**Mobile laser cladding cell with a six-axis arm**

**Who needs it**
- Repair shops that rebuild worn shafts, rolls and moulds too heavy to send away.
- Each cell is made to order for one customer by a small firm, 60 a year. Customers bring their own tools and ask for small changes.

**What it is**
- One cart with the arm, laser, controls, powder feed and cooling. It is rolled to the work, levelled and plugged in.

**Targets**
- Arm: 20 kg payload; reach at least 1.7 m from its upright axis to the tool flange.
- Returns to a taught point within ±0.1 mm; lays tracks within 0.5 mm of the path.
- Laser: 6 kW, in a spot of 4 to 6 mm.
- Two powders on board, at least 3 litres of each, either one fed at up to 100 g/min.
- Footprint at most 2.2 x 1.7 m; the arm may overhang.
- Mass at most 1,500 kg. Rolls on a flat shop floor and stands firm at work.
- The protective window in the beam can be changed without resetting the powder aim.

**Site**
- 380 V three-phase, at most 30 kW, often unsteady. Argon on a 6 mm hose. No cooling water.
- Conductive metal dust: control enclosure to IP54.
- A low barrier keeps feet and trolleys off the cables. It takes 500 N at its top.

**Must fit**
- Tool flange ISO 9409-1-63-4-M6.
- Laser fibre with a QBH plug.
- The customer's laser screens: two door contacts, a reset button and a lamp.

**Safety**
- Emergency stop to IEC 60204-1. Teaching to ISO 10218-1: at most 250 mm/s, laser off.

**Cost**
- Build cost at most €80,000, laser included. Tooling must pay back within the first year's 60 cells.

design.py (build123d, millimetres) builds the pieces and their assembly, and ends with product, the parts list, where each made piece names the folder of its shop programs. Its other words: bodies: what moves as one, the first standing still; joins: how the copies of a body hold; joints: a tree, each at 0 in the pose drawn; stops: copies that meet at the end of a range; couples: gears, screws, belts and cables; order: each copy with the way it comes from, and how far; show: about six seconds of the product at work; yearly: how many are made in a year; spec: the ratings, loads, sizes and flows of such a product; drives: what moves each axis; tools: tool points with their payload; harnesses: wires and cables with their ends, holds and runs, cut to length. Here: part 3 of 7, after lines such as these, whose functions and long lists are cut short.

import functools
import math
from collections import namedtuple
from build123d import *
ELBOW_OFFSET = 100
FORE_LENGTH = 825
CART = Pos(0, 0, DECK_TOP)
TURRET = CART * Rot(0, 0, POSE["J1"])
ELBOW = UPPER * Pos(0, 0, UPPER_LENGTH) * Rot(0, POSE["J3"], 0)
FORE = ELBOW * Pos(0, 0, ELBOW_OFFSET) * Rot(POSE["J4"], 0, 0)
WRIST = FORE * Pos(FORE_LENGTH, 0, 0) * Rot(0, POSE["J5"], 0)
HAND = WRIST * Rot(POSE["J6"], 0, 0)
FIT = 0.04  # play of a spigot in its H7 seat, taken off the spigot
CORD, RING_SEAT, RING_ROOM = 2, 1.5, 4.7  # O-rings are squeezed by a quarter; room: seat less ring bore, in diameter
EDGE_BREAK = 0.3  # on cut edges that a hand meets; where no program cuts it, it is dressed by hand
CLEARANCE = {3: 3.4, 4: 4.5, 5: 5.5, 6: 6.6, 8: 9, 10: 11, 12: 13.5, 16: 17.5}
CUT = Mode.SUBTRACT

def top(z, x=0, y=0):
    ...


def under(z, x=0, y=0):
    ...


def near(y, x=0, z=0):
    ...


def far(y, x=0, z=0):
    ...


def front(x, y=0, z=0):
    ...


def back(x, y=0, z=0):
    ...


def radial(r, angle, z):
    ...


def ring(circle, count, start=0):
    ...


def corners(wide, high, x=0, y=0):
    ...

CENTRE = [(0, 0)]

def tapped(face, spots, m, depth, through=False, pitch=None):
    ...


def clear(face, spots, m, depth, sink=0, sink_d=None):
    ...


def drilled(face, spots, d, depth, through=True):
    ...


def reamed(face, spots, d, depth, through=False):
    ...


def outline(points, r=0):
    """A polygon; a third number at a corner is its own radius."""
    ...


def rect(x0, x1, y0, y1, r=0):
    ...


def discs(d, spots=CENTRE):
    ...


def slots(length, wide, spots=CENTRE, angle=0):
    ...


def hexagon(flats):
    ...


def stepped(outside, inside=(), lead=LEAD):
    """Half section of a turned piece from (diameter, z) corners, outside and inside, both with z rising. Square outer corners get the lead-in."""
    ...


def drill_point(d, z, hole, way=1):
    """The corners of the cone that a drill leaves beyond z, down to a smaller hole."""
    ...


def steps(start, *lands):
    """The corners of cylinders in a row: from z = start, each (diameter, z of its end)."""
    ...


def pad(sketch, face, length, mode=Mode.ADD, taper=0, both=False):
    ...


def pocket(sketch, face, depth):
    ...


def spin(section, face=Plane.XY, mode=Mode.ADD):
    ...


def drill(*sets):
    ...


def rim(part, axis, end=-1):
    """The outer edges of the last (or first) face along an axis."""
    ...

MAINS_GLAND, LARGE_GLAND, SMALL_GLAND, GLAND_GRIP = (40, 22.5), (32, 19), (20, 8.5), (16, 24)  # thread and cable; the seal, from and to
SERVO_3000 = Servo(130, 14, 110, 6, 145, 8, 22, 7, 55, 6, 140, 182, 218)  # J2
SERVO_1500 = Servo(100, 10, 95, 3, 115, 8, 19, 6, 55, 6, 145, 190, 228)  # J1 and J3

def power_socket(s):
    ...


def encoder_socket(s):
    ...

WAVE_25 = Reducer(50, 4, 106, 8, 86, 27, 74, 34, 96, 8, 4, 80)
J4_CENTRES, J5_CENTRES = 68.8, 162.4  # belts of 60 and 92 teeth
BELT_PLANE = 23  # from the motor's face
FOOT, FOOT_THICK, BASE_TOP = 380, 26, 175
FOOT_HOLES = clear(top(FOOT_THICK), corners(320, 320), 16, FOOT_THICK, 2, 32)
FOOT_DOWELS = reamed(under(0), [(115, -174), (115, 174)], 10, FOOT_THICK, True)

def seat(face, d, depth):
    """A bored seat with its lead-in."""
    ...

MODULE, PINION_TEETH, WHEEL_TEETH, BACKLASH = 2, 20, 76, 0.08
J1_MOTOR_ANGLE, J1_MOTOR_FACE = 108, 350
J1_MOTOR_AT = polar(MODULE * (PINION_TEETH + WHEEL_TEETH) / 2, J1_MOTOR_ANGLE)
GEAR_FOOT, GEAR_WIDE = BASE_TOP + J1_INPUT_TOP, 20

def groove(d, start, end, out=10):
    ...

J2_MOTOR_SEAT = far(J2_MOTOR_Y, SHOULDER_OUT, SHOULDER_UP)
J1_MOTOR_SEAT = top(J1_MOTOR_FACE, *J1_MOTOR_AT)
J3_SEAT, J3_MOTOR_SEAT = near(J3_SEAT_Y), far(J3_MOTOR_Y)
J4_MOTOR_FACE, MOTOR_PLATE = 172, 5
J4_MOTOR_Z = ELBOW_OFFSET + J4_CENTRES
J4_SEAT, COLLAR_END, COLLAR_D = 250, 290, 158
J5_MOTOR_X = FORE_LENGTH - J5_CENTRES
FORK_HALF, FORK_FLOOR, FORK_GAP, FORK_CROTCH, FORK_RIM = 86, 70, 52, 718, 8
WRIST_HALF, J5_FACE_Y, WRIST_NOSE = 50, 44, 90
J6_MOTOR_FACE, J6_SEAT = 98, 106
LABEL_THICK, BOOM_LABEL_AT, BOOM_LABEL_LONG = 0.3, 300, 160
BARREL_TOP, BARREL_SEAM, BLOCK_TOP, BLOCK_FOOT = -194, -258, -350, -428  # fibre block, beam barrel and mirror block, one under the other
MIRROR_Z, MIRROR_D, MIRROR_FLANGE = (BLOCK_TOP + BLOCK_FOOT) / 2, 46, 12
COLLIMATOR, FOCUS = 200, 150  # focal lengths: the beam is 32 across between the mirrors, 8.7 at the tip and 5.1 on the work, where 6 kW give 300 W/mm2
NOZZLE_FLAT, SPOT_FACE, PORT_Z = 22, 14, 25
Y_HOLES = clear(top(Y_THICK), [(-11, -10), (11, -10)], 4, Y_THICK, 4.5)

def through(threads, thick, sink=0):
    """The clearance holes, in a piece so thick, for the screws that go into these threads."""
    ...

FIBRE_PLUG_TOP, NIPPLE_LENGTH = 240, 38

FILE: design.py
PLUG_NIPPLES = [Plane(Rot(0, 0, angle) * Pos(0, 0, 62) * Rot(0, 45, 0) * Pos(0, 0, NIPPLE_LENGTH)) for angle in (-20, -110)]  # water in and out


def make_fibre_plug():
    with BuildPart() as plug:
        spin(stepped([*steps(MIRROR_Z + COLLIMATOR - BARREL_TOP, (24, 66), (27, 84), (21, 150), (16, 170)), (11, FIBRE_PLUG_TOP)]))
        for mouth in PLUG_NIPPLES:
            spin(stepped(steps(8 - NIPPLE_LENGTH, (6, -12), (9, 0))), mouth)
    return plug.part


FITTING_HIGH = 19


def make_hose_fitting():
    with BuildPart() as fitting:
        pad(hexagon(12), top(0), 8)
        spin(stepped(steps(-5, (6, 0), (11, 16), (9, 17.5), (12, FITTING_HIGH)), lead=0))
        pocket(discs(6), top(FITTING_HIGH), 15)
        Hole(1.6)
    return fitting.part


# ---------------------------------------------------------------- sheet metal
def folded(path, thick, radius):
    """Section of a bent sheet. It turns right at each corner of the path, which is its outer face."""
    with BuildSketch() as section:
        with BuildLine():
            FilletPolyline(*path, radius=radius + thick)
            offset(amount=thick, side=Side.RIGHT)
        make_face()
    face = section.sketch.face()
    return face if face.normal_at().Z > 0 else -face


CLEAT_PATH, CLEAT_THICK, CLEAT_WIDE, CLEAT_HOLE = [(42, 0), (0, 0), (0, 42)], 3, 48, 27


def make_cleat():
    with BuildPart() as cleat:
        pad(folded(CLEAT_PATH, CLEAT_THICK, CLEAT_THICK), near(0), CLEAT_WIDE / 2, both=True)
        pocket(discs(CLEARANCE[8]), top(CLEAT_THICK, CLEAT_HOLE), CLEAT_THICK)
        pocket(discs(CLEARANCE[8]), front(CLEAT_THICK, 0, CLEAT_HOLE), CLEAT_THICK)
    return cleat.part


def cleats(x0, x1, y0, y1, inset=30):
    """Two at the front and two at the back of a cabinet."""
    return [Pos(x, y) * Rot(0, 0, turn) for y, turn in ((y0, -90), (y1, 90)) for x in (x0 + inset, x1 - inset)]


def cleat_threads(plan):
    return [tapped(Plane(place * front(0, 0, CLEAT_HOLE).location), CENTRE, 8, 16) for place in cleats(*plan)]


# ---------------------------------------------------------------- console
CONSOLE = (-1602, -946, -158, 1028)  # x from, x to, y from, y to
CONSOLE_X, CONSOLE_WIDE = (CONSOLE[0] + CONSOLE[1]) / 2, CONSOLE[1] - CONSOLE[0]
DESK_EDGE, CONSOLE_HIGH, SKIN = 750, 945, 2
SHELL_PATH = [(CONSOLE[2], 0), (CONSOLE[2], DESK_EDGE), (CONSOLE[2] + CONSOLE_HIGH - DESK_EDGE, CONSOLE_HIGH), (CONSOLE[3], CONSOLE_HIGH)]
CONSOLE_FRONT, ROOF = near(CONSOLE[2], CONSOLE_X), top(CONSOLE_HIGH, CONSOLE_X)
DESK = Plane(Pos(CONSOLE_X, CONSOLE[2], DESK_EDGE) * Rot(45, 0, 0))
DOORWAY, DOOR_GAP, DOOR_LIP = (-295, 295, 42, 646), 3, 28
DOOR_PATH = [(CONSOLE[2] + DOOR_LIP, DOORWAY[2] + DOOR_GAP), (CONSOLE[2], DOORWAY[2] + DOOR_GAP), (CONSOLE[2], DOORWAY[3] - DOOR_GAP), (CONSOLE[2] + DOOR_LIP, DOORWAY[3] - DOOR_GAP)]
LOCK_AT, LOCK_BACK, CAM_THICK, CAM_RAMP = (-246, 340), -20, 3, 2.2
PIVOT_IN, PIVOT_BACK, PIVOT_D, LUG_THICK = 20, 16, 8, 12  # the door turns on two pins inside its edge, which swings into the console
PIVOT_AT = (CONSOLE_X + DOORWAY[1] - DOOR_GAP - PIVOT_IN, CONSOLE[2] + PIVOT_BACK)
PIVOT_THREAD = tapped(top(0), CENTRE, 6, LUG_THICK, True)
# Metal powder conducts, so the console is closed to IP54: its seams and foot take sealant, door and hatch have gaskets, and a filter fan keeps it under pressure
FRAME_DEEP, FRAME_Z, WINDOW_AT, WINDOW_HALF = 46, (20, 668), (-15.5, 344), (263.5, 286)  # the door's hinged edge swings in the gutter between frame and collar
FRAME_PATH = [(CONSOLE[2] + y, FRAME_Z[k]) for y, k in ((SKIN, 1), (FRAME_DEEP, 1), (FRAME_DEEP, 0), (SKIN, 0))]
FRAME_WINDOW = near(CONSOLE[2] + FRAME_DEEP - SKIN, CONSOLE_X + WINDOW_AT[0], WINDOW_AT[1])
DOOR_COLLAR_PATH = [(i * (WINDOW_HALF[0] + SKIN), j * (WINDOW_HALF[1] + SKIN)) for i, j in ((0, 1), (1, 1), (1, -1), (0, -1))]
DOOR_GASKET, HATCH_GASKET = (12, 6, 4.5), (20, 3, 2)  # width, thickness, squeezed
FILTER_AT, FILTER_CUTOUT, FILTER_FRAME, FAN_DEEP = [(0, 170), (0, -170)], 124.6, (148, 16), 58  # fan below, outlet above: 300 W warm the console by 8 K
SCREEN_AT, SCREEN_SCREWS = (-170, 132), corners(202, 120)
SWITCH_AT, LEGEND_THICK = [(-42 + 62 * k, 84) for k in range(4)] + [(238, 92)], 1  # selector, three buttons, stop
EYE_SPAN, LIFTING_BAR = 590, (50, 6)
LIFTING_EYES = corners(EYE_SPAN, 860, 0, 540)
REAR_OUTLETS = [(-240 + 64 * k, 120) for k in range(9)] + [(130, 770), (210, 770), (-60, 860), (-208, 58)]
HOSE_HOLE, MAINS_GLANDS, LARGE_GLANDS, SMALL_GLANDS, HOSE_OUTLETS = 28, (0, 11, 12), (5, 6), (1, 2, 3, 4, 9, 10), (7, 8)
GLANDS = {"Mains": (MAINS_GLAND, MAINS_GLANDS), "Large": (LARGE_GLAND, LARGE_GLANDS), "Small": (SMALL_GLAND, SMALL_GLANDS)}
MAIN_SWITCH_SIZE, MAIN_SWITCH_HOLES = (76, 130, 90), clear(under(0, -240, 790), corners(50, 110), 4, SKIN)  # above the fence, in reach from outside
FIBRE_OUTLET, FIBRE_HOLE = (0, 770), 64  # the fibre's plug passes before the slit grommet goes in
ROOF_CLIP_HOLES = clear(ROOF, [(212, 380), (280, 760)], 4, SKIN)
HATCH_HOLES = clear(under(0, 0, 430), corners(560, 530) + ring(560, 2) + ring(530, 2, 90), 4, SKIN)
SHELF_Z, SHELF_Y, SHELF_THICK, SHELF_LIP = (50, 380), (70, 880), 3, 32
SHELF_PATH = [(SHELF_Y[0], -SHELF_LIP), (SHELF_Y[0], 0), (SHELF_Y[1], 0), (SHELF_Y[1], -SHELF_LIP)]
RACK_HOLES, RACK_FOOT = clear(top(0, CONSOLE_X, 740), corners(500, 180), 8, SHELF_THICK), 4  # the units' feet are screwed down through the hatch
SHELF_LIP_HOLES = clear(near(SHELF_Y[0], CONSOLE_X), [(-250, -20), (250, -20)], 5, SHELF_THICK)
GEAR_FACE, GEAR_PLATE, GEAR_BAR = near(SHELF_Y[0] - SKIN, CONSOLE_X), (-260, 260, 335, 690), (30, 6)  # the controller slides out under the plate, the laser by the hatch
GEAR_BAR_FACE = near(SHELF_Y[0] + GEAR_BAR[1], CONSOLE_X, 635)
GEAR_BAR_THREADS = tapped(top(GEAR_BAR[1]), ring(500, 2), 5, GEAR_BAR[1], True)
RAIL_Z, RAIL_HIGH, RAIL_END, RAIL_SCREWS = (600, 410), 7.5, (6, 56, 35), [(-242, 0), (242, 0)]
RAIL_HOLES = clear(GEAR_FACE, [(x, z) for z in RAIL_Z for x, _ in RAIL_SCREWS], 4, SKIN)
RAIL_UNITS = {"Breakers": (248, 85, 70), "Terminals": (60, 60, 50), "Stop terminals": (24, 60, 50), "PLC": (120, 90, 80), "Safety relay": (68, 100, 110), "Contactor": (45, 90, 95),
              "Power supply": (45, 100, 100)}  # wide, high, deep
RAIL_ROWS = [(-230, ["Breakers-1", "PLC-1", "Safety relay-1", "Stop terminals-1"]), (-125, ["Power supply-1", "Contactor-1", "Contactor-2", "Terminals-1"])]  # where each row begins; the breakers are 13 modules and the bars
EARTH_HOLE = clear(near(SHELF_Y[0] - SKIN, CONSOLE_X - 170, 450), CENTRE, 5, SKIN)


def make_console_shell():
    with BuildPart() as shell:
        pad(folded(SHELL_PATH, SKIN, SKIN), front(CONSOLE_X), CONSOLE_WIDE / 2 - SKIN, both=True)
        pocket(rect(*DOORWAY, 3), CONSOLE_FRONT, SKIN)
        doorway = [edge for face in shell.faces().filter_by(Axis.Y) for wire in face.inner_wires() for edge in wire.edges()]
        chamfer([*doorway, rim(shell, Axis.Y).sort_by(Axis.Z)[-1]], EDGE_BREAK)
        pocket(Pos(*SCREEN_AT) * (rect(-95, 95, -66, 66, 2) + discs(CLEARANCE[4], SCREEN_SCREWS)) + discs(22.3, SWITCH_AT), DESK, SKIN)
        pocket(discs(CLEARANCE[12], LIFTING_EYES), ROOF, SKIN)
        drill(ROOF_CLIP_HOLES)
    return shell.part


def make_console_side():
    with BuildPart() as side:
        pad(outline([SHELL_PATH[0], *[(*p, 2 * SKIN) for p in SHELL_PATH[1:3]], SHELL_PATH[3], (CONSOLE[3], 0)]), top(0), SKIN)
        chamfer(rim(side, Axis.Z) + rim(side, Axis.Z, 0), EDGE_BREAK)
    return side.part


def make_console_back():
    """With a hatch and the cables' glands"""
    half = CONSOLE_WIDE / 2 - SKIN
    with BuildPart() as panel:
        pad(rect(-half, half, 0, CONSOLE_HIGH - SKIN), top(0), SKIN)
        for d, outlets in [*[(m + 0.4, outlets) for (m, _), outlets in GLANDS.values()], (HOSE_HOLE, HOSE_OUTLETS)]:
            pocket(discs(d, [REAR_OUTLETS[k] for k in outlets]), top(SKIN), SKIN)
        pocket(discs(FIBRE_HOLE, [FIBRE_OUTLET]), top(SKIN), SKIN)
        pocket(rect(-270, 270, -255, 255, 10), HATCH_HOLES.face, SKIN)
        pocket(discs(22.3), MAIN_SWITCH_HOLES.face, SKIN)
        drill(HATCH_HOLES, MAIN_SWITCH_HOLES)
    return panel.part


MAIN_SWITCH_THREADS = tapped(top(-SKIN), MAIN_SWITCH_HOLES.spots, 4, 8)


def make_main_switch():
    wide, high, deep = MAIN_SWITCH_SIZE
    with BuildPart() as switch:
        pad(rect(-wide / 2, wide / 2, -high / 2, high / 2, 3), under(-SKIN), deep)
        pocket(discs(22), top(-SKIN), 12)
        drill(MAIN_SWITCH_THREADS)
    return switch.part


def make_main_switch_handle():
    with BuildPart() as handle:
        spin(stepped(steps(-SKIN - 12, (22, 0), (64, 12))))
        pad(slots(62, 14, angle=90), top(12), 22, taper=4)
        pad(discs(8), front(0, 18, 22), 10, CUT, both=True)  # for the padlock
    return handle.part


def hatch_outline(less=0):
    return rect(less - 290, 290 - less, less - 275, 275 - less, 5)


def make_console_hatch():
    half = FILTER_CUTOUT / 2
    with BuildPart() as hatch:
        pad(hatch_outline() - discs(CLEARANCE[4], HATCH_HOLES.spots), top(0), SKIN)
        chamfer(rim(hatch, Axis.Z) + rim(hatch, Axis.Z, 0), EDGE_BREAK)
        for spot in FILTER_AT:
            pocket(rect(-half, half, -half, half, 1), top(SKIN, *spot), SKIN)
    return hatch.part


def make_hatch_gasket():
    wide, thick, _ = HATCH_GASKET
    with BuildPart() as gasket:
        pad(hatch_outline() - hatch_outline(wide) - discs(CLEARANCE[4], HATCH_HOLES.spots), under(0), thick)
    return gasket.part


def make_filter(deep):
    """A louvred frame over a filter mat; its catches snap behind the sheet."""
    half, body, (_, proud) = FILTER_FRAME[0] / 2, FILTER_CUTOUT / 2 - 0.3, FILTER_FRAME
    with BuildPart() as unit:
        pad(rect(-half, half, -half, half, 4), top(0), proud)
        pocket(slots(124, 7, [(0, 14 * k) for k in range(-4, 5)]), top(proud), 8)
        pad(rect(-body, body, -body, body, 3), under(0), deep)
        pad(outline([(-body - 0.9, -SKIN - 0.05), (-body, -9), (body, -9), (body + 0.9, -SKIN - 0.05)]), near(0), 10, both=True)
        pocket(discs(114) - discs(44), under(-deep), deep - 4)
    return unit.part


def door_window(more=0):
    x, z = [half + more for half in WINDOW_HALF]
    return rect(-x, x, -z, z, SKIN)


def make_door_frame():
    with BuildPart() as frame:
        pad(folded(FRAME_PATH, SKIN, SKIN), front(CONSOLE_X), CONSOLE_WIDE / 2 - SKIN, both=True)
        pocket(door_window(), FRAME_WINDOW, SKIN)
    return frame.part


def make_door_collar():
    """Two halves stand round the frame's window, and their edge presses into the door's gasket."""
    with BuildPart() as collar:
        pad(folded(DOOR_COLLAR_PATH, SKIN, SKIN), top(0), FRAME_DEEP - 2 * SKIN - DOOR_GASKET[2])
    return collar.part


def make_door_gasket():
    wide, thick, _ = DOOR_GASKET
    with BuildPart() as gasket:
        pad(door_window((SKIN + wide) / 2) - door_window((SKIN - wide) / 2), top(0), thick)
    return gasket.part


def make_console_door():
    with BuildPart() as door:
        pad(folded(DOOR_PATH, SKIN, SKIN), front(CONSOLE_X), DOORWAY[1] - DOOR_GAP, both=True)
        chamfer(rim(door, Axis.X) + rim(door, Axis.X, 0), EDGE_BREAK)
        pocket(discs(22.3, [LOCK_AT]), CONSOLE_FRONT, SKIN)
        pad(discs(PIVOT_D + 0.3, [PIVOT_AT]), top(0), DOORWAY[3], CUT)
    return door.part


def make_door_lug():
    with BuildPart() as lug:
        pad(outline([(-20, SKIN - PIVOT_BACK), (20, SKIN - PIVOT_BACK), (20, 14, 8), (-20, 14, 8)]), top(-LUG_THICK), LUG_THICK)
        drill(PIVOT_THREAD)
    return lug.part


def make_door_pivot():
    with BuildPart() as pivot:
        spin(stepped(steps(-11, (PIVOT_THREAD.d, 0), (PIVOT_D - FIT, 10), (13, 15.5)), lead=0.3))
        pocket(hexagon(4), top(15.5), 3.3)
    return pivot.part


def make_door_stop():
    """The lock draws the door against it"""
    with BuildPart() as stop:
        pad(rect(-20, 8, -25, 25, 3), top(0), 4)
    return stop.part


FLOOR_LABEL_Z = 700  # between door and desk, above the fence


def make_floor_label():
    with BuildPart() as label:
        pad(rect(-120, 120, -25, 25, 3), top(0), LABEL_THICK)
    return label.part


def make_lifting_bar():
    """Under the roof, it takes two eyes' load to the sides"""
    half, (wide, thick) = CONSOLE_WIDE / 2 - SKIN, LIFTING_BAR
    with BuildPart() as bar:
        pad(rect(-half, half, -wide / 2, wide / 2), top(0), thick)
        pocket(discs(CLEARANCE[12], ring(EYE_SPAN, 2)), top(thick), thick)
    return bar.part


@functools.cache
def make_console_shelf():
    with BuildPart() as shelf:
        pad(folded(SHELF_PATH, SHELF_THICK, SHELF_THICK), front(CONSOLE_X), CONSOLE_WIDE / 2 - SKIN, both=True)
        drill(RACK_HOLES, SHELF_LIP_HOLES)
    return shelf.part

def make_gear_plate():
    """Carries the switchgear behind the door"""
    with BuildPart() as plate:
        pad(rect(*GEAR_PLATE, 3), SHELF_LIP_HOLES.face, SKIN)
        pocket(discs(CLEARANCE[5], [(x, z) for x, v in SHELF_LIP_HOLES.spots for z in (SHELF_Z[1] + v, GEAR_BAR_FACE.origin.Z)]), GEAR_FACE, SKIN)
        drill(RAIL_HOLES, EARTH_HOLE)
    return plate.part


def make_gear_bar():
    half, (wide, thick) = CONSOLE_WIDE / 2 - SKIN, GEAR_BAR
    with BuildPart() as bar:
        pad(rect(-half, half, -wide / 2, wide / 2), top(0), thick)
        drill(GEAR_BAR_THREADS)
    return bar.part


def make_din_rail():
    half = [(13.5, 0), (13.5, RAIL_HIGH - 1), (17.5, RAIL_HIGH - 1), (17.5, RAIL_HIGH), (12.5, RAIL_HIGH), (12.5, 1)]  # EN 60715, 35 x 7.5
    with BuildPart() as rail:
        pad(outline(half + [(-u, v) for u, v in reversed(half)]), front(0), 250, both=True)
        pocket(discs(CLEARANCE[4], RAIL_SCREWS), top(1), 1)
    return rail.part


def make_rail_unit(sizes):
    wide, high, deep = sizes
    half = [(17.5, RAIL_HIGH), (17.5, RAIL_HIGH - 1), (17, RAIL_HIGH - 1), (18, 3), (high / 2, 3), (high / 2, 0.7 * deep), (24, 0.7 * deep), (24, deep)]
    with BuildPart() as unit:
        pad(outline(half + [(-u, v) for u, v in reversed(half)]), front(0), wide / 2, both=True)
    return unit.part


RACK_BACK, LASER_SIZE, CONTROLLER_SIZE = 860, (480, 760, 220), (460, 540, 260)


def make_rack_unit(size):
    wide, deep, high = size
    with BuildPart() as unit:
        pad(rect(-wide / 2, wide / 2, RACK_BACK - deep, RACK_BACK, 6), top(0, CONSOLE_X), high)
        pocket(slots(0.6 * high, 8, [(22 * k, high / 2) for k in range(-7, 8)], 90), near(RACK_BACK - deep, CONSOLE_X), 3)
        pad(rect(-260, 260, -110, 110, 4) - discs(CLEARANCE[8], RACK_HOLES.spots), RACK_HOLES.face, RACK_FOOT)
    return unit.part


def make_screen_case():
    with BuildPart() as case:
        pad(rect(-108, 108, -76, 76, 5), top(0), 8)
        chamfer(rim(case, Axis.Z), 1.5)
        pad(rect(-94, 94, -65, 65, 3), under(0), 32)
        pocket(rect(-98, 98, -62, 64, 2), top(8), 1.5)
        pad(discs(4, SCREEN_SCREWS), top(0), 6, CUT)
    return case.part


def make_screen_glass():
    with BuildPart() as glass:
        pad(rect(-98, 98, -62, 64, 2), top(6.5), 1.5)
        pocket(rect(-78, 78, -43, 46), top(8), 0.4)
    return glass.part


def make_switch_barrel():
    with BuildPart() as barrel:
        spin(stepped(steps(-14, (22, 0), (30, 10)), steps(-14, (0, 4), (24, 10))))
    return barrel.part


def make_legend_plate():
    with BuildPart() as plate:
        pad(discs(30) + rect(-15, 15, -36, 0, 2) - discs(22.3), top(0), LEGEND_THICK)
        pad(rect(-15, 15, -36, -18, 2) - rect(-13, 13, -33, -22), top(0), 3)
    return plate.part


def make_contact_block():
    with BuildPart() as block:
        pad(rect(-15, 15, -20, 20, 3), under(-SKIN), 46)
        pocket(discs(22), top(-SKIN), 13)
    return block.part


def make_button_cap():
    with BuildPart() as cap:
        spin(stepped(steps(4, (23.8, 12))))
    return cap.part


def make_selector_knob():
    with BuildPart() as knob:
        spin(stepped(steps(4, (23.8, 12))))
        pad(slots(28, 8, angle=120), top(12), 14, taper=4)
    return knob.part


def make_stop_mushroom():
    with BuildPart() as head:
        spin([(0, 4), (11.9, 4), (11.9, 20), (20, 22), (20, 34, 4), (0, 37)])
    return head.part


def make_door_lock():
    with BuildPart() as lock:
        pad(slots(92, 30), top(0), 7, taper=15)
        pocket(slots(60, 16, [(-8, 0)]) - slots(57, 13, [(-8, 0)]), top(7), 3)
        pad(discs(22), under(0), -LOCK_BACK)
        Hole(5.05)
    return lock.part


LOCK_THREAD = tapped(under(LOCK_BACK - CAM_THICK), CENTRE, 5, 9)


def make_lock_spindle():
    with BuildPart() as spindle:
        pad(discs(10), under(7), 7 - LOCK_BACK)
        pad(rect(-3.5, 3.5, -3.5, 3.5), under(LOCK_BACK), CAM_THICK)
        pocket(rect(-3.5, 3.5, -1, 1), top(7), 5)
        drill(LOCK_THREAD)
    return spindle.part


def make_lock_cam():
    """Its tongue catches behind the door frame, and its ramps draw the door into the gasket."""
    hub, tongue = LOCK_BACK - CAM_THICK, -FRAME_DEEP - 0.2
    with BuildPart() as cam:
        pad(outline([(10, hub), (10, LOCK_BACK - 0.1), (-24, LOCK_BACK - 0.1), (-24, tongue), (-45, tongue), (-45, tongue - CAM_THICK), (-21, tongue - CAM_THICK), (-21, hub)]), front(0), 10, both=True)
        for side in (-1, 1):
            pad(outline([(3 * side, tongue), (10 * side, tongue), (10 * side, tongue - CAM_RAMP)]), near(-24), 21, CUT)
        pad(rect(-3.55, 3.55, -3.55, 3.55), top(hub), CAM_THICK, CUT)
    return cam.part


@functools.cache
def make_eye_bolt():
    with BuildPart() as bolt:
        spin(stepped([*steps(-20, (12, 0), (30, 5)), (14, 11)], lead=0))
        with Locations(near(0, 0, 27)):
            Torus(21, 6)
    return bolt.part


# ---------------------------------------------------------------- stabilizer, pendant and chiller, as bought
STABILIZER, STABILIZER_HIGH = (-864, -462, -143, 310), 720
METER_PANEL = near(STABILIZER[2], (STABILIZER[0] + STABILIZER[1]) / 2, 588)
CHILLER, CHILLER_FEET, CHILLER_HIGH, FAN_COLLAR = (-290, 238, 402, 950), 70, 732, (474, 130)
CHILLER_TOP = top(CHILLER_HIGH, (CHILLER[0] + CHILLER[1]) / 2, (CHILLER[2] + CHILLER[3]) / 2)
PENDANT = CART * Pos(-725, -22, STABILIZER_HIGH) * Rot(0, 0, 20)


def make_stabilizer():
    with BuildPart() as cabinet:
        pad(rect(*STABILIZER, 4), top(0), STABILIZER_HIGH)
        pocket(rect(-101, 101, -70, 70, 10) - rect(-98, 98, -67, 67, 8), METER_PANEL, 2)
        for face in (front(STABILIZER[1], sum(STABILIZER[2:]) / 2), back(STABILIZER[0], sum(STABILIZER[2:]) / 2)):  # side panels
            pocket(rect(-205, 205, 25, 695) - rect(-203, 203, 27, 693), face, 2)
        drill(*cleat_threads(STABILIZER))
        with Locations(near(STABILIZER[2], METER_PANEL.origin.X, 124)):  # air inlet
            with GridLocations(11.5, 11.5, 22, 9):
                Box(5, 5, 12, mode=CUT)
    return cabinet.part


def make_meter(wide=68, high=42):
    with BuildPart() as meter:
        pad(rect(-wide / 2, wide / 2, -high / 2, high / 2, 2), top(0), 8)
        pocket(rect(-24, 24, -13, 14), top(8), 4)
    return meter.part


def make_meter_dial():
    with BuildPart() as dial:
        pad(rect(-24, 24, -13, 14), top(4), 2)
    return dial.part


def make_lamp():
    with BuildPart() as lamp:
        spin([(0, 0), (11, 0), (11, 4), (9, 4), (9, 13, 5), (0, 14)])
    return lamp.part


PENDANT_OUTLINE = [(-138, -62), (-96, -98), (96, -98), (138, -62), (138, 70), (104, 98), (-104, 98), (-138, 70)]
PENDANT_TOP = 82


def make_pendant():
    with BuildPart() as case:
        pad(outline(PENDANT_OUTLINE, 30), top(28), PENDANT_TOP - 28)
        fillet(rim(case, Axis.Z, 0), 14)
        fillet(rim(case, Axis.Z), 5)
        for x in (-62, 72):  # hand grips
            pad(slots(140, 64, [(x, 0)], 90), under(28), 28, taper=12)
        pocket(rect(-112, 112, -78, 78, 24), top(PENDANT_TOP), 3)
    return case.part


def make_pendant_trim():
    with BuildPart() as trim:
        pad(rect(-112, 112, -78, 78, 24) - rect(-72, 96, -62, 56, 3), top(PENDANT_TOP - 3), 5)
        spin([(0, 0), (10, 0), (10, 12), (17, 14), (17, 26, 4), (0, 28)], top(PENDANT_TOP + 2, -88, 56))  # stop button
    return trim.part


def make_pendant_screen():
    with BuildPart() as screen:
        pad(rect(-72, 96, -62, 56, 3), top(PENDANT_TOP - 3), 3)
    return screen.part


def make_pendant_boot():
    with BuildPart() as boot:
        spin([(0, 0), (13, 0), (13, 14), (9, 16), (6, 40), (0, 40)])
    return boot.part


PENDANT_OUTLET = near(-98, -10, 56)


def make_chiller():
    x0, x1, y0, y1 = CHILLER
    d, high = FAN_COLLAR
    with BuildPart() as cabinet:
        pad(rect(*CHILLER, 5), top(CHILLER_FEET), CHILLER_HIGH - CHILLER_FEET)
        for x in (x0 + 2, x1 - 62):  # skids
            pad(rect(x, x + 60, y0, y1), top(0), CHILLER_FEET)
        pad(discs(d) - discs(d - 8), CHILLER_TOP, high)
        pocket(rect(x0, x1, 456, 468), near(y0), 2)
        pocket(discs(8, [(x0 + 34, CHILLER_HIGH - 16), (x1 - 34, CHILLER_HIGH - 16)]), near(y0), 3)
        for face in (front(x1, (y0 + y1) / 2), back(x0, (y0 + y1) / 2)):  # condenser louvres
            pocket(slots(420, 12, [(0, 200 + 32 * k) for k in range(14)]), face, 5)
        drill(*cleat_threads(CHILLER))
    return cabinet.part


def make_fan_guard():
    d, high = FAN_COLLAR
    with BuildPart() as guard:
        with BuildSketch(top(high - 8)):
            for r in range(d // 2 - 4, 70, -14):
                Circle(r)
                Circle(r - 4, mode=CUT)
            for angle in (0, 45, 90, 135):
                Rectangle(d - 12, 6, rotation=angle)
        extrude(amount=4)
        pad(discs(130), top(0), high - 4)  # fan motor
    return guard.part


# ---------------------------------------------------------------- powder feeder; z is up from the cabinet's top
FEEDER, FEEDER_HIGH, FEEDER_TOP = (-802, -342, 400, 840), 884, 6
FEEDER_X, FRONT_RETURN, RETURN = sum(FEEDER[:2]) / 2, 30, 56  # flanges; the rear ones carry the back panel
FEEDER_FRONT_PATH = [(FEEDER[1], FEEDER[2] + FRONT_RETURN), (FEEDER[1], FEEDER[2]), (FEEDER[0], FEEDER[2]), (FEEDER[0], FEEDER[2] + FRONT_RETURN)]
FEEDER_SIDE_PATH = [FEEDER_FRONT_PATH[-1], (FEEDER[0], FEEDER[3]), (FEEDER[0] + RETURN, FEEDER[3])]
FEEDER_SIDES = [CART, CART * Pos(2 * FEEDER_X, 0, FEEDER_HIGH) * Rot(0, 180, 0)]
FEEDER_BACK_HOLES = clear(far(FEEDER[3], FEEDER_X, FEEDER_HIGH / 2), [(-188, z) for z in (-320, 0, 320)], 4, SKIN)
FEEDER_SOCKETS = [(-620, 730), (-500, 734), (-446, 790)]  # two heaters and the stirrer
STIRRER_SOCKET_D, STIRRER_PLUG_TAIL = 17, front(34, 0, 29)
FEEDER_CONTROLS, FEEDER_SWITCH_AT = front(FEEDER[1]), [(545, 850), (660, 850)]  # on the right side: stirrer switch and feed stop
HEAT_DISPLAY, HEAT_BEZEL, HEAT_CUTOUT, HEAT_DEEP = front(FEEDER[1], 560, 792), (48, 16), 45, 70  # IEC 61554, 48 x 48
METER_AT, GROOVE_R = [(-690, 494), (-450, 494)], 38
METERS = [CART * Pos(x, y, FEEDER_HIGH + FEEDER_TOP) for x, y in METER_AT]
HOPPERS = [place * Pos(0, GROOVE_R) for place in METERS]
BOWL_D, BOWL_BORE, BOWL_THROAT, BOWL_FLOOR, BOWL_TOP, LID_TOP, DISC_TOP = 174, 146, 14, 14, 52, 64, 42
GEAR_MOTOR = (56, 160, 32, 12, 32)  # diameter, length, boss, shaft, reach
DISC_SEAL = (GEAR_MOTOR[3], 22, 7)
NECK_RING, CONE_RING, TUBE_RING, CAP_RING = 12, 62, 153, 82  # bores of the O-rings that keep the carrier gas in
METERING_BOWL = stepped(steps(0, (BOWL_D, BOWL_TOP)), steps(0, (GEAR_MOTOR[2], 4), (BOWL_THROAT, BOWL_FLOOR - DISC_SEAL[2]), (DISC_SEAL[1], BOWL_FLOOR),
                                                            (BOWL_BORE, BOWL_TOP - RING_SEAT), (BOWL_BORE + RING_ROOM, BOWL_TOP)), 1)
BOWL_GROOVES = [(171, z, z + 3) for z in (12, 33)]
GEAR_MOTOR_THREADS = tapped(top(0), ring(44, 4, 45), 5, 10)
BOWL_HOLES = through(GEAR_MOTOR_THREADS, BOWL_FLOOR, 6)
BOWL_FOOT_THREADS = tapped(under(0), ring(160, 4, 45), 6, 12)
BOWL_RIM_THREADS = tapped(top(BOWL_TOP), ring(160, 4, 45), 5, 12)
METERING_DISC = stepped(steps(BOWL_FLOOR + 2, (30, DISC_TOP - 9), (110, DISC_TOP)), steps(BOWL_FLOOR + 2, GEAR_MOTOR[3:], (0, DISC_TOP)))  # it sits on the shaft's end
POWDER_GROOVE = (10, 1.5)
DISC_THREAD = tapped(far(15, 0, 24), CENTRE, 5, 9.6, True)
GAS_PORT = tapped(far(86, 0, 24), CENTRE, 6, 13, True)  # carrier gas in; the disc's set screw is reached through it
SHOE_D, SHOE_BORE, SHOE_SUNK, SHOE_PLAY = 14, 5, 9, 0.15  # the shoes slide in the lid and ride on the disc
SHOE_CUSHION, CUSHION_ROOM = 4, 2.8  # a foam ring, squeezed by 30%, seals each shoe and presses it down with 10 N
SHOE_TOP = BOWL_TOP - 3 + SHOE_SUNK - CUSHION_ROOM
SHOE_NOSE, NOSE_DEEP = (2.8, 5.2, -4.3, 4.7, 0.5), POWDER_GROOVE[1] - 0.1  # it dams the groove behind the pick-up's bore
SHOE, PICKUP_BLANK = [stepped(steps(foot, (SHOE_D - SHOE_PLAY, SHOE_TOP)), steps(foot, (SHOE_BORE, SHOE_TOP)), 0.3) for foot in (DISC_TOP, DISC_TOP - NOSE_DEEP)]
METERING_LID = stepped(steps(BOWL_TOP - 3, (BOWL_BORE - FIT, BOWL_TOP), (BOWL_D, LID_TOP)), lead=0.5)
LID_HOLES = through(BOWL_RIM_THREADS, LID_TOP - BOWL_TOP, 6)
SHOE_SEATS = [(0, GROOVE_R), (0, -GROOVE_R)]  # spreader and pick-up
# A strip under the lid enters a notch in each shoe: it clocks them within 2 degrees and lets them drop 1 mm. Notches and screws are unequal, so nothing goes in swapped
SHOE_NOTCH, KEEPER_THICK, KEEPER_WIDE = 5, 1.5, 14
SHOE_FLATS = [near(-5.5, 0, BOWL_TOP - 4.5), far(4.5, 0, BOWL_TOP - 4.5)]
KEEPER_THREADS = tapped(under(BOWL_TOP - 3), [(0, -2), (0, 20)], 3, 6)
LID_INLET = drilled(top(LID_TOP), SHOE_SEATS[:1], 8, 9)
POWDER_PORT = tapped(top(LID_TOP), SHOE_SEATS[1:], 6, 6, True)
BALANCE_PORT = tapped(top(LID_TOP), [(62, 0)], 6, LID_TOP - BOWL_TOP + 3, True)  # a hose gives the hopper's head the bowl's pressure
NECK_TOP, CONE_TOP, TUBE_END, HOPPER_TOP = 178, 230, 452, 484
NECK_THREAD, CAP_THREAD = (60, 2, 16), (80, 2, 14)  # diameter, pitch, length
RELIEF, NECK_FLOOR, NECK_FUNNEL, NECK_GROOVES = 4, NECK_TOP - 22, (25, 110), [(90, 112, 146), (78, 112, 120)]
NECK = stepped(steps(LID_TOP, (94, 146), (96, NECK_TOP)),
               [*steps(LID_TOP, (NECK_RING + 2 * CORD, LID_TOP + RING_SEAT)), (LID_INLET.d, LID_TOP + RING_SEAT), *drill_point(*NECK_FUNNEL, LID_INLET.d, -1),
                *steps(132, (40, NECK_FLOOR), (NECK_THREAD[0], NECK_TOP - RING_SEAT), (CONE_RING + 2 * CORD, NECK_TOP))], 1)
NECK_THREADS = tapped(under(LID_TOP), ring(44, 3, 90), 6, 14)
LID_NECK_HOLES = clear(under(BOWL_TOP - 3, 0, GROOVE_R), NECK_THREADS.spots, 6, LID_TOP - BOWL_TOP + 3, 7.5)
HOPPER_TUBE = (160, 4)
TIE_RODS = ring(180, 4, 25)
HOPPER_CONE = stepped([*steps(NECK_TOP - NECK_THREAD[2], (NECK_THREAD[0], NECK_TOP)), (112, NECK_TOP), (146, 204), *steps(204, (146, 214), (196, CONE_TOP))[1:]],
                      [(40, NECK_TOP - NECK_THREAD[2]), (40, 172), (140, CONE_TOP - 4 - RING_SEAT), *steps(CONE_TOP - 4 - RING_SEAT, (TUBE_RING + 2 * CORD, CONE_TOP - 4), (HOPPER_TUBE[0] + 0.6, CONE_TOP))], 1)
TIE_THREADS = tapped(top(CONE_TOP), TIE_RODS, 6, 16, True)
PROBE_PORT = tapped(radial(97, 325, CONE_TOP - 9), CENTRE, 6, 8)  # a Pt100 reaches 18 into the powder, 12 short of the stirrer
PROBE_WAY, PROBE_SHEATH, PROBE_TAIL = drilled(PROBE_PORT.face, CENTRE, 3.2, 33), (3, 50), 20
PROBE_LEAD, PROBE_HOLE, PROBE_OUTLETS = 4.5, 10, [(x + 88, y - 68) for x, y in METER_AT]
LID_RIM = TUBE_END + 16
HOPPER_LID = stepped([(196, TUBE_END), (196, LID_RIM), (164, LID_RIM), (116, HOPPER_TOP)],
                     steps(TUBE_END, (HOPPER_TUBE[0] + 0.6, TUBE_END + 4), (TUBE_RING + 2 * CORD, TUBE_END + 4 + RING_SEAT), (104, HOPPER_TOP - 16), (CAP_THREAD[0], HOPPER_TOP - RING_SEAT), (CAP_RING + 2 * CORD, HOPPER_TOP)), 1)
HOPPER_LID_HOLES = clear(under(TUBE_END), [(x, -y) for x, y in TIE_RODS], 6, LID_RIM - TUBE_END)
HEAD_SPACE_ANGLE = 70
HEAD_SPACE_PORT = tapped(radial(97, HEAD_SPACE_ANGLE, TUBE_END + 9.5), CENTRE, 6, 7)
HEAD_SPACE_WAY = drilled(HEAD_SPACE_PORT.face, CENTRE, 5, 45)
CAP_D, CAP_HIGH, CAP_FLOOR = 110, 28, 20
CAP_FLUTES = (20, 8, 53)  # count, width, radius of their root
CAP_OUTSIDE = steps(-CAP_THREAD[2], (CAP_THREAD[0], 0), (CAP_D, CAP_HIGH))
FILLER_CAP = stepped(CAP_OUTSIDE, steps(-CAP_THREAD[2], (64, CAP_FLOOR), (0, CAP_HIGH)), 1)
STIRRER_CAP = stepped(CAP_OUTSIDE, steps(-CAP_THREAD[2], (64, CAP_FLOOR), (GEAR_MOTOR[2], CAP_HIGH - RING_SEAT), (GEAR_MOTOR[2] + RING_ROOM, CAP_HIGH)), 1)
STIRRER_CAP_HOLES = clear(top(CAP_HIGH), GEAR_MOTOR_THREADS.spots, 5, CAP_HIGH - CAP_FLOOR)
STIRRER_MOTOR = HOPPERS[1] * under(HOPPER_TOP + CAP_HIGH).location
STIRRER_MOTOR_LENGTH, STIRRER_WIRE = 92, 6
HUB_SOCKET, HUB_BORE = (GEAR_MOTOR[3], 34), STIRRER_WIRE + 0.1
STIRRER_HUB = stepped(steps(12, (24, 56)), [(HUB_SOCKET[0], 12), *drill_point(*HUB_SOCKET, HUB_BORE), (HUB_BORE, 56)])
STIRRER_HUB_THREADS = tapped(front(12), [(0, 24), (0, 46)], 5, 9)
STIRRER_PATH, STIRRER_BEND = [(0, 36), (0, 240), (38, 280), (0, 320)], 12


def make_feeder_front():
    with BuildPart() as panel:
        pad(folded(FEEDER_FRONT_PATH, SKIN, SKIN), top(0), FEEDER_HIGH)
        pocket(discs(16.2, FEEDER_SOCKETS[:2]) + discs(STIRRER_SOCKET_D + 0.2, FEEDER_SOCKETS[2:]), near(FEEDER[2]), SKIN)
    return panel.part


def make_feeder_side():
    with BuildPart() as panel:
        pad(folded(FEEDER_SIDE_PATH, SKIN, SKIN), top(0), FEEDER_HIGH)
        drill(FEEDER_BACK_HOLES)
    return panel.part


def make_feeder_panel():
    half = HEAT_CUTOUT / 2 + 0.2
    with BuildPart() as panel:
        add(CART.inverse() * FEEDER_SIDES[1] * make_feeder_side())
        pocket(discs(22.4, FEEDER_SWITCH_AT), FEEDER_CONTROLS, SKIN)
        pocket(rect(-half, half, -half, half, 1), HEAT_DISPLAY, SKIN)
    return panel.part


def make_stirrer_socket():
    with BuildPart() as socket:
        spin(stepped(steps(-10, (STIRRER_SOCKET_D, 0), (22, 2), (STIRRER_SOCKET_D, 9)), lead=0.3))
    return socket.part


def make_stirrer_plug():
    tail, _, out = STIRRER_PLUG_TAIL.origin
    with BuildPart() as plug:
        spin(stepped(steps(3, (22, 14), (16, out - 9)), steps(3, (STIRRER_SOCKET_D, 9), (0, out - 9)), 0))
        revolve(top(out - 9) * discs(16), Axis((9, 0, out - 9), (0, 1, 0)), 90)
        spin(stepped(steps(9 - tail, (16, -20), (18, -8), (12, 0)), lead=0), STIRRER_PLUG_TAIL)
    return plug.part


def make_heat_display():
    half, body = HEAT_BEZEL[0] / 2, HEAT_CUTOUT / 2
    with BuildPart() as display:
        pad(rect(-half, half, -half, half, 2), top(0), HEAT_BEZEL[1])
        pocket(rect(-18, 18, -4, 18), top(HEAT_BEZEL[1]), 1)
        pad(rect(-body, body, -body, body, 2), under(0), HEAT_DEEP)
    return display.part


FEEDER_BACK = near(FEEDER[3] + SKIN, FEEDER_X)
FEEDER_SILL, FEEDER_GLANDS = 110, [(-22, 50), (22, 50)]  # supply and signals
FEEDER_DRIVE_AT, FEEDER_DRIVE_HIGH = (FEEDER_X, 750), 80
FEEDER_DRIVE_THREADS = tapped(top(0, *FEEDER_DRIVE_AT), corners(200, 100), 5, 12)
GAS_UNIT_AT, GAS_STUB = (FEEDER_X, 642), 16
GAS_UNIT_THREADS = tapped(top(0, *GAS_UNIT_AT), corners(180, 44), 5, 12)
GAS_STUBS = [(GAS_UNIT_AT[0] + x, GAS_UNIT_AT[1]) for x in (-60, -20, 20, 60)]  # carrier 1, shield, supply, carrier 2
MERGER_THREADS = tapped(top(FEEDER_TOP, -762, 770), Y_HOLES.spots, 4, FEEDER_TOP, True)


def make_feeder_back():
    with BuildPart() as panel:
        pad(rect(-204, 204, FEEDER_SILL - 16, FEEDER_HIGH + FEEDER_TOP, 3), top(0), SKIN)
        chamfer(rim(panel, Axis.Z) + rim(panel, Axis.Z, 0), EDGE_BREAK)
        pocket(discs(CLEARANCE[4], [(side * x, FEEDER_HIGH / 2 + z) for side in (-1, 1) for x, z in FEEDER_BACK_HOLES.spots]), top(SKIN), SKIN)
    return panel.part


def make_feeder_sill():
    """Welded between the rear flanges: its glands hold the cables, also while the back is off."""
    half = (FEEDER[1] - FEEDER[0]) / 2 - RETURN
    with BuildPart() as sill:
        pad(rect(-half, half, 0, FEEDER_SILL) - discs(SMALL_GLAND[0] + 0.4, FEEDER_GLANDS), top(0), SKIN)
    return sill.part


def make_feeder_drive():
    with BuildPart() as unit:
        pad(rect(-115, 115, -65, 65, 4), under(0, *FEEDER_DRIVE_AT), FEEDER_DRIVE_HIGH)
        drill(FEEDER_DRIVE_THREADS)
    return unit.part


def make_gas_unit():
    with BuildPart() as unit:
        pad(rect(-100, 100, -32, 32, 4), under(0, *GAS_UNIT_AT), 60)
        pad(discs(12, GAS_STUBS), top(0), GAS_STUB)
        drill(GAS_UNIT_THREADS)
    return unit.part


def make_feeder_top():
    with BuildPart() as plate:
        pad(rect(*FEEDER, 4), top(0), FEEDER_TOP)
        chamfer(rim(plate, Axis.Z), EDGE_BREAK)
        pocket(discs(GEAR_MOTOR[0] + 6, METER_AT) + discs(CLEARANCE[6], [(x + u, y + v) for x, y in METER_AT for u, v in BOWL_FOOT_THREADS.spots]), top(FEEDER_TOP), FEEDER_TOP)
        pocket(discs(16, GAS_STUBS) + discs(PROBE_HOLE, PROBE_OUTLETS), top(FEEDER_TOP), FEEDER_TOP)
        drill(through(FEEDER_DRIVE_THREADS, FEEDER_TOP), through(GAS_UNIT_THREADS, FEEDER_TOP), MERGER_THREADS)
    return plate.part


def make_gear_motor(length):
    with BuildPart() as motor:
        spin(stepped(steps(-length, (GEAR_MOTOR[0] - 2, -0.45 * length), (GEAR_MOTOR[0], 0), (GEAR_MOTOR[2] - FIT, 3)), steps(-length, (0, -20), (GEAR_MOTOR[3] + 0.1, 3))))
        drill(GEAR_MOTOR_THREADS)
    return motor.part


def make_gear_motor_shaft():
    with BuildPart() as shaft:
        spin(stepped(steps(-19.9, (GEAR_MOTOR[3] - FIT / 2, GEAR_MOTOR[4]))))
        pad(rect(GEAR_MOTOR[3] / 2 - 1, 10, -10, 10), top(BOWL_FLOOR + 2), 20, CUT)
    return shaft.part


@functools.cache
def make_metering_bowl():
    with BuildPart() as bowl:
        spin(METERING_BOWL)
        for sizes in BOWL_GROOVES:
            groove(*sizes)
        pad(discs(SPOT_FACE), GAS_PORT.face, 5, CUT)
        drill(BOWL_HOLES, BOWL_FOOT_THREADS, BOWL_RIM_THREADS, GAS_PORT)
    return bowl.part


def make_metering_disc():
    wide, deep = POWDER_GROOVE
    with BuildPart() as disc:
        spin(METERING_DISC)
        pocket(discs(2 * GROOVE_R + wide) - discs(2 * GROOVE_R - wide), top(DISC_TOP), deep)
        drill(DISC_THREAD)
    return disc.part


def shoe_notch(flat):
    pad(rect(-SHOE_D / 2, SHOE_D / 2, -SHOE_NOTCH / 2, SHOE_NOTCH / 2), flat, SHOE_D / 2, CUT)


def make_powder_shoe():
    with BuildPart() as shoe:
        spin(SHOE)
        shoe_notch(SHOE_FLATS[0])
    return shoe.part


def make_pickup_shoe():
    with BuildPart() as shoe:
        spin(PICKUP_BLANK)
        pad(discs(SHOE_D) - rect(*SHOE_NOSE), under(DISC_TOP), NOSE_DEEP, CUT)
        shoe_notch(SHOE_FLATS[1])
    return shoe.part


def make_shoe_keeper():
    spreader, pickup = [y + flat.offset(SHOE_PLAY).origin.Y for (_, y), flat in zip(SHOE_SEATS, SHOE_FLATS)]
    with BuildPart() as keeper:
        pad(rect(-KEEPER_WIDE / 2, KEEPER_WIDE / 2, pickup, spreader, 1), top(BOWL_TOP - 3 - KEEPER_THICK), KEEPER_THICK)
        drill(through(KEEPER_THREADS, KEEPER_THICK))
    return keeper.part


@functools.cache
def make_metering_lid():
    with BuildPart() as lid:
        spin(METERING_LID)
        for x, y in SHOE_SEATS:
            seat(under(BOWL_TOP - 3, x, y), SHOE_D, SHOE_SUNK)
        drill(LID_HOLES, LID_INLET, POWDER_PORT, BALANCE_PORT, LID_NECK_HOLES, KEEPER_THREADS)
    return lid.part


def make_hopper_neck():
    with BuildPart() as neck:
        spin(NECK)
        for sizes in NECK_GROOVES:
            groove(*sizes)
        drill(NECK_THREADS)
    return neck.part


def relief(d, shoulder):
    """The groove in which an outside thread ends."""
    return d - 3, shoulder - RELIEF, shoulder


def make_hopper_cone():
    with BuildPart() as cone:
        spin(HOPPER_CONE)
        groove(*relief(NECK_THREAD[0], NECK_TOP))
        pad(discs(SPOT_FACE), PROBE_PORT.face, 5, CUT)
        drill(TIE_THREADS, PROBE_WAY, PROBE_PORT)
    return cone.part


def make_hopper_probe():
    d, length = PROBE_SHEATH
    with BuildPart() as probe:
        pad(hexagon(10), top(0), 8)
        spin(stepped(steps(-length, (d, -PROBE_PORT.depth), (PROBE_PORT.d, PROBE_TAIL)), lead=0.3))
    return probe.part


def make_hopper_tube():
    d, wall = HOPPER_TUBE
    with BuildPart() as tube:
        pad(discs(d) - discs(d - 2 * wall), top(CONE_TOP - 4), TUBE_END - CONE_TOP + 8)
    return tube.part


def make_hopper_lid():
    with BuildPart() as lid:
        spin(HOPPER_LID)
        pad(discs(SPOT_FACE), HEAD_SPACE_PORT.face, 5, CUT)
        drill(HOPPER_LID_HOLES, HEAD_SPACE_WAY, HEAD_SPACE_PORT)
    return lid.part


def screw_cap(section):
    count, wide, root = CAP_FLUTES
    spin(section)
    groove(*relief(CAP_THREAD[0], 0))
    pad(discs(wide, ring(2 * root + wide, count)), top(0), CAP_HIGH, CUT)


def make_filler_cap():
    with BuildPart() as cap:
        screw_cap(FILLER_CAP)
    return cap.part


def make_stirrer_cap():
    with BuildPart() as cap:
        screw_cap(STIRRER_CAP)
        drill(STIRRER_CAP_HOLES)
    return cap.part


def make_stirrer_hub():
    with BuildPart() as hub:
        spin(STIRRER_HUB)
        drill(STIRRER_HUB_THREADS)
    return hub.part


def make_stirrer():
    with BuildPart() as wire:
        with BuildLine(Plane.XZ) as path:
            FilletPolyline(*STIRRER_PATH, radius=STIRRER_BEND)
        sweep(top(STIRRER_PATH[0][1]) * discs(STIRRER_WIRE), path.wire())
    return wire.part


def make_heating_jacket():
    """A silicone mat, drawn round the tube by three springs across its gap at +x."""
    d = HOPPER_TUBE[0]
    with BuildPart() as jacket:
        pad(discs(d + 6) - discs(d - 0.6) - rect(0, d, -15, 15), top(CONE_TOP + 6), TUBE_END - CONE_TOP - 14)
        for z in (20, 108, 196):
            pad(discs(4), near(0, d / 2 + 2.1, CONE_TOP + z), 22, both=True)
    return jacket.part


TIE_ROD_LENGTH = 260


def make_tie_rod():
    with BuildPart() as rod:
        pad(discs(6), under(0), TIE_ROD_LENGTH)
    return rod.part


# ---------------------------------------------------------------- cart and fence
DECK, DECK_THICK = (-1656, 320, -316, 1224), 20
DECK_MID = ((DECK[0] + DECK[1]) / 2, (DECK[2] + DECK[3]) / 2)
POST, POST_HIGH, POST_SPAN, POST_CAP = (50, 2.5, 5), 497, (1902, 1466), (1.5, 10, 13)  # section: side, wall, corner; cap: wall, skirt, rise
RAIL, PANEL_FOOT, PANEL_TOP, PANEL_GAP = (30, 2, 3), 5, 396, 8
PANEL_LENGTHS = [span - POST[0] - 2 * PANEL_GAP for span in POST_SPAN]
STILE_LENGTH = PANEL_TOP - PANEL_FOOT - 2 * RAIL[0]
TAB_Z, TAB_THICK, TAB_IN = ((107, 302), (93, 288)), 4, 13  # at a panel's left and right, so that the screws cross in the post
MESH_PITCH, MESH_WIRE = 85, 3
PANELS = [CART * Pos(*DECK_MID) * Rot(0, 0, 90 * k) * Pos(0, -(POST_SPAN[1 - k % 2] + POST[0]) / 2) for k in range(4)]  # front, right, back, left; y = 0 is the outer face
CASTOR_AT, CASTOR_BOLTS, CASTOR_PLATE, CASTOR_HIGH, WHEEL_D, CASTOR_TRAIL = corners(1826, 1320, *DECK_MID), corners(84, 71), 6, 148, 112, 36
CASTOR_SWIVELS = (10, 235, 60, 170)
FEET_PITCH = 685
FEET_THREADS = tapped(top(0, *DECK_MID), [(k * FEET_PITCH, y) for y in (-690, 690) for k in (-1, 0, 1)], 20, DECK_THICK, True)
CASTOR_THREADS = tapped(top(0), [(x + u, y + v) for x, y in CASTOR_AT for u, v in CASTOR_BOLTS], 8, DECK_THICK, True)
ARM_PAD_THREADS = tapped(top(0), FOOT_HOLES.spots, 16, DECK_THICK, True)
ARM_PAD_DOWELS = reamed(top(0), FOOT_DOWELS.spots, 10, DECK_THICK, True)
CLEATS = [place for plan in (CONSOLE, FEEDER, STABILIZER, CHILLER) for place in cleats(*plan)]
CLEAT_THREADS = tapped(top(0), [tuple((place * Pos(CLEAT_HOLE, 0)).position)[:2] for place in CLEATS], 8, DECK_THICK, True)
MAINS_CLIPS = [Pos(x, y) * Rot(0, 0, turn) for x, y, turn in ((-860, 940, 0), (-860, 620, 0), (-346, 920, 0), (-880, 1175, -90))]  # two on the cable to the stabilizer, two on that from it
MAINS_CLIP_THREADS = tapped(top(0), [tuple(place.position)[:2] for place in MAINS_CLIPS], 4, 10)
DECK_SEAM = -904  # two plates, butt-welded, as the laser's table is 1500 wide
BEAM, BEAM_Y, SPINE_Y = (100, 4, 8), (-100, 1110), -45  # the frame under the deck: the arm's base tilts 0.12 mrad a kN m
SPINE_LENGTH = FEET_PITCH - BEAM[0]
DECK_HOLES, CONSOLE_DECK_HOLES = [[holes._replace(spots=spots) for holes in (FEET_THREADS, CASTOR_THREADS, ARM_PAD_THREADS, CLEAT_THREADS, MAINS_CLIP_THREADS, ARM_PAD_DOWELS)
                                   if (spots := [(x, y) for x, y in holes.spots if side * (holes.face.origin.X + x - DECK_SEAM) > 0])] for side in (1, -1)]


def deck_plate(end, holes):
    with BuildPart() as deck:
        pad(outline([(DECK_SEAM, DECK[2]), (end, DECK[2], 4), (end, DECK[3], 4), (DECK_SEAM, DECK[3])]), top(-DECK_THICK), DECK_THICK)
        drill(*holes)
        chamfer(rim(deck, Axis.Z) + deck.faces().sort_by(Axis.Z)[0].edges(), EDGE_BREAK)
    return deck.part


def make_deck():
    return deck_plate(DECK[1], DECK_HOLES)


def make_console_deck():
    return deck_plate(DECK[0], CONSOLE_DECK_HOLES)


def square_tube(section, length):
    side, wall, r = section
    with BuildPart() as tube:
        with BuildSketch():
            RectangleRounded(side, side, r)
            RectangleRounded(side - 2 * wall, side - 2 * wall, r - wall, mode=CUT)
        extrude(amount=length)
    return tube.part


FENCE_SPACER, FENCE_WASHER = (8.4, 12, POST[0]), (8.4, 16, 1.6)  # the spacer keeps the screw from crushing the post
POST_BOLT_HOLES = [drilled(face, [(TAB_IN, z) for z in heights], FENCE_SPACER[1] + 0.2, POST[0]) for face, heights in zip((near(-POST[0] / 2), front(POST[0] / 2)), TAB_Z)]


@functools.cache
def make_fence_post():
    with BuildPart() as post:
        add(square_tube(POST, POST_HIGH))
        drill(*POST_BOLT_HOLES)
    return post.part


def make_post_cap():
    """A pressed pyramid whose skirt slips over the post."""
    (wall, skirt, rise), half = POST_CAP, POST[0] / 2 + 0.2
    with BuildPart() as cap:
        pad(rect(-half - wall, half + wall, -half - wall, half + wall, 5), top(-skirt), skirt + wall)
        loft([cap.faces().sort_by(Axis.Z)[-1], top(rise) * rect(-7, 7, -7, 7, 3)])
        pad(rect(-half, half, -half, half, 4), under(0), skirt, CUT)
        loft([top(0) * rect(wall - half, half - wall, wall - half, half - wall, 4), top(rise - wall) * rect(-6, 6, -6, 6, 3)], mode=CUT)
    return cap.part


def frame_beam(length):
    tube = square_tube(BEAM, length)
    with BuildPart() as beam:
        add(tube)
        chamfer(beam.faces().filter_by(Axis.Z).edges(), EDGE_BREAK)
    return beam.part


def make_cross_beam():
    return frame_beam(BEAM_Y[1] - BEAM_Y[0])


def make_spine_beam():
    return frame_beam(SPINE_LENGTH)


def make_long_rail():
    return square_tube(RAIL, PANEL_LENGTHS[0])


def make_short_rail():
    return square_tube(RAIL, PANEL_LENGTHS[1])


def make_stile():
    return square_tube(RAIL, STILE_LENGTH)


def make_fence_tab():
    with BuildPart() as tab:
        pad(rect(-43, 20, -18, 18, 3), top(0), TAB_THICK)
        Hole(CLEARANCE[8] / 2 + 0.5)
    return tab.part


def bay_width(kind):
    return (PANEL_LENGTHS[kind] - 3 * RAIL[0]) / 2


@functools.cache
def make_mesh(kind):
    count = int(bay_width(kind) // MESH_PITCH)
    with BuildPart() as mesh:
        pad(discs(MESH_WIRE, [((k - (count - 1) / 2) * MESH_PITCH, 0) for k in range(count)]), top(0), STILE_LENGTH)
        pad(discs(MESH_WIRE, [(0.5 - MESH_WIRE, 8 + 82 * k) for k in range(4)]), front(0), bay_width(kind) / 2, both=True)
    return mesh.part


def rails(k):
    return [PANELS[k] * front(-PANEL_LENGTHS[k % 2] / 2, RAIL[0] / 2, z).location for z in (PANEL_FOOT + RAIL[0] / 2, PANEL_TOP - RAIL[0] / 2)]


def in_panel(k, places):
    """On the lower rail, so many bays from the middle."""
    return [PANELS[k] * Pos(i * (bay_width(k % 2) + RAIL[0]), RAIL[0] / 2, PANEL_FOOT + RAIL[0]) for i in places]


TABS = [PANELS[k] * near(0, side * (POST_SPAN[k % 2] / 2 - TAB_IN), z).location * Rot(0, 0, 90 - 90 * side) for k in range(4) for side, heights in zip((-1, 1), TAB_Z) for z in heights]
CASTORS = [CART * Pos(x, y, -DECK_THICK) for x, y in CASTOR_AT]
CASTOR_AXLE = near(0, -CASTOR_TRAIL, WHEEL_D / 2 - CASTOR_HIGH)


@functools.cache
def make_castor_plate():
    with BuildPart() as plate:
        pad(rect(-57, 57, -50, 50, 10), under(0), CASTOR_PLATE)
        pad(discs(76), under(0), 16)
        pocket(discs(CLEARANCE[8], CASTOR_BOLTS), top(0), CASTOR_PLATE)
    return plate.part


@functools.cache
def make_castor_fork():
    axle = CASTOR_AXLE.origin
    with BuildPart() as fork:
        pad(outline([(34, -22), (-34, -22), (axle.X - 20, axle.Z - 17, 15), (axle.X + 12, axle.Z - 17, 15)]), near(0), 29, both=True)
        pad(rect(-80, 60, -24, 24), under(-30), 100, CUT)
        pad(discs(82), under(-16), 12)
        pad(discs(12), CASTOR_AXLE, 36, both=True)
        pad(discs(66), CASTOR_AXLE, 23, both=True)  # iron wheel centre
    return fork.part


@functools.cache
def make_castor_tyre():
    with BuildPart() as tyre:
        spin([(33, -22), (WHEEL_D / 2, -22, 9), (WHEEL_D / 2, 22, 9), (33, 22)], CASTOR_AXLE)
    return tyre.part


FOOT_STUD = 195


@functools.cache
def make_levelling_foot():
    with BuildPart() as foot:
        spin([(0, 0), (40, 0), (40, 7), (36, 12), (16, 19), (10, 19), (10, FOOT_STUD), (0, FOOT_STUD)])
        pad(hexagon(24), top(19), 14)
    return foot.part


# ---------------------------------------------------------------- places
def at(frame, face, turn=0):
    """Standing on a face."""
    return frame * face.location * Rot(0, 0, turn)


def into(frame, face, turn=0):
    """Pointing into a face, as a motor's shaft does."""
    return frame * face.location * Rot(180, 0, 0) * Rot(0, 0, turn)


def seats(frame, holes, above=0):
    """Where the heads of a set's screws bear."""
    return [frame * holes.face.location * Pos(u, v, above - holes.sink) for u, v in holes.spots]


def behind(frame, holes):
    """Where the nuts of a set's screws bear."""
    return [at(frame * holes.face.location, under(-holes.depth, *spot)) for spot in holes.spots]


UNDERFRAME = CART * Pos(DECK_MID[0], 0, -DECK_THICK - BEAM[0] / 2)
ALONG_FORE, ALONG_ELBOW = at(FORE, front(0)), at(ELBOW, front(0, 0, ELBOW_OFFSET))
ALONG_WRIST, ALONG_HAND = at(WRIST, front(0)), at(HAND, front(0))
J1_UNIT, J1_TURNED = CART * Pos(0, 0, BASE_TOP), TURRET * Pos(0, 0, BASE_TOP)
J1_WHEEL = at(TURRET, top(GEAR_FOOT), J1_MOTOR_ANGLE)

J1_MESH = J1_MOTOR_ANGLE + 180 - 180 / PINION_TEETH
J1_PINION = at(TURRET, top(GEAR_FOOT - 1, *J1_MOTOR_AT), J1_MESH)
J1_MOTOR, J2_MOTOR, J3_MOTOR = into(TURRET, J1_MOTOR_SEAT), into(TURRET, J2_MOTOR_SEAT, -90), into(ELBOW, J3_MOTOR_SEAT, -90)
J4_MOTOR = at(ELBOW, front(J4_MOTOR_FACE, 0, J4_MOTOR_Z))
J5_MOTOR = at(FORE, near(-FORK_FLOOR, J5_MOTOR_X))
J6_MOTOR = ALONG_WRIST * Pos(0, 0, J6_MOTOR_FACE) * Rot(0, 0, -90)
J4_UNIT = ALONG_ELBOW * Pos(0, 0, J4_SEAT)
J5_UNIT = at(FORE, far(-J5_FACE_Y - WAVE_25.face, FORE_LENGTH))
J6_UNIT = ALONG_WRIST * Pos(0, 0, J6_SEAT)
J5_PULLEY = J5_MOTOR * Pos(J5_CENTRES, 0, BELT_PLANE)
STUB_AXIS = at(FORE, far(0, FORE_LENGTH))
MOTOR_PLUGS = [at(motor, socket(s), turn) for motor, s, turn in ((J1_MOTOR, SERVO_1500, 0), (J2_MOTOR, SERVO_3000, -90), (J3_MOTOR, SERVO_1500, 90)) for socket in (power_socket, encoder_socket)]
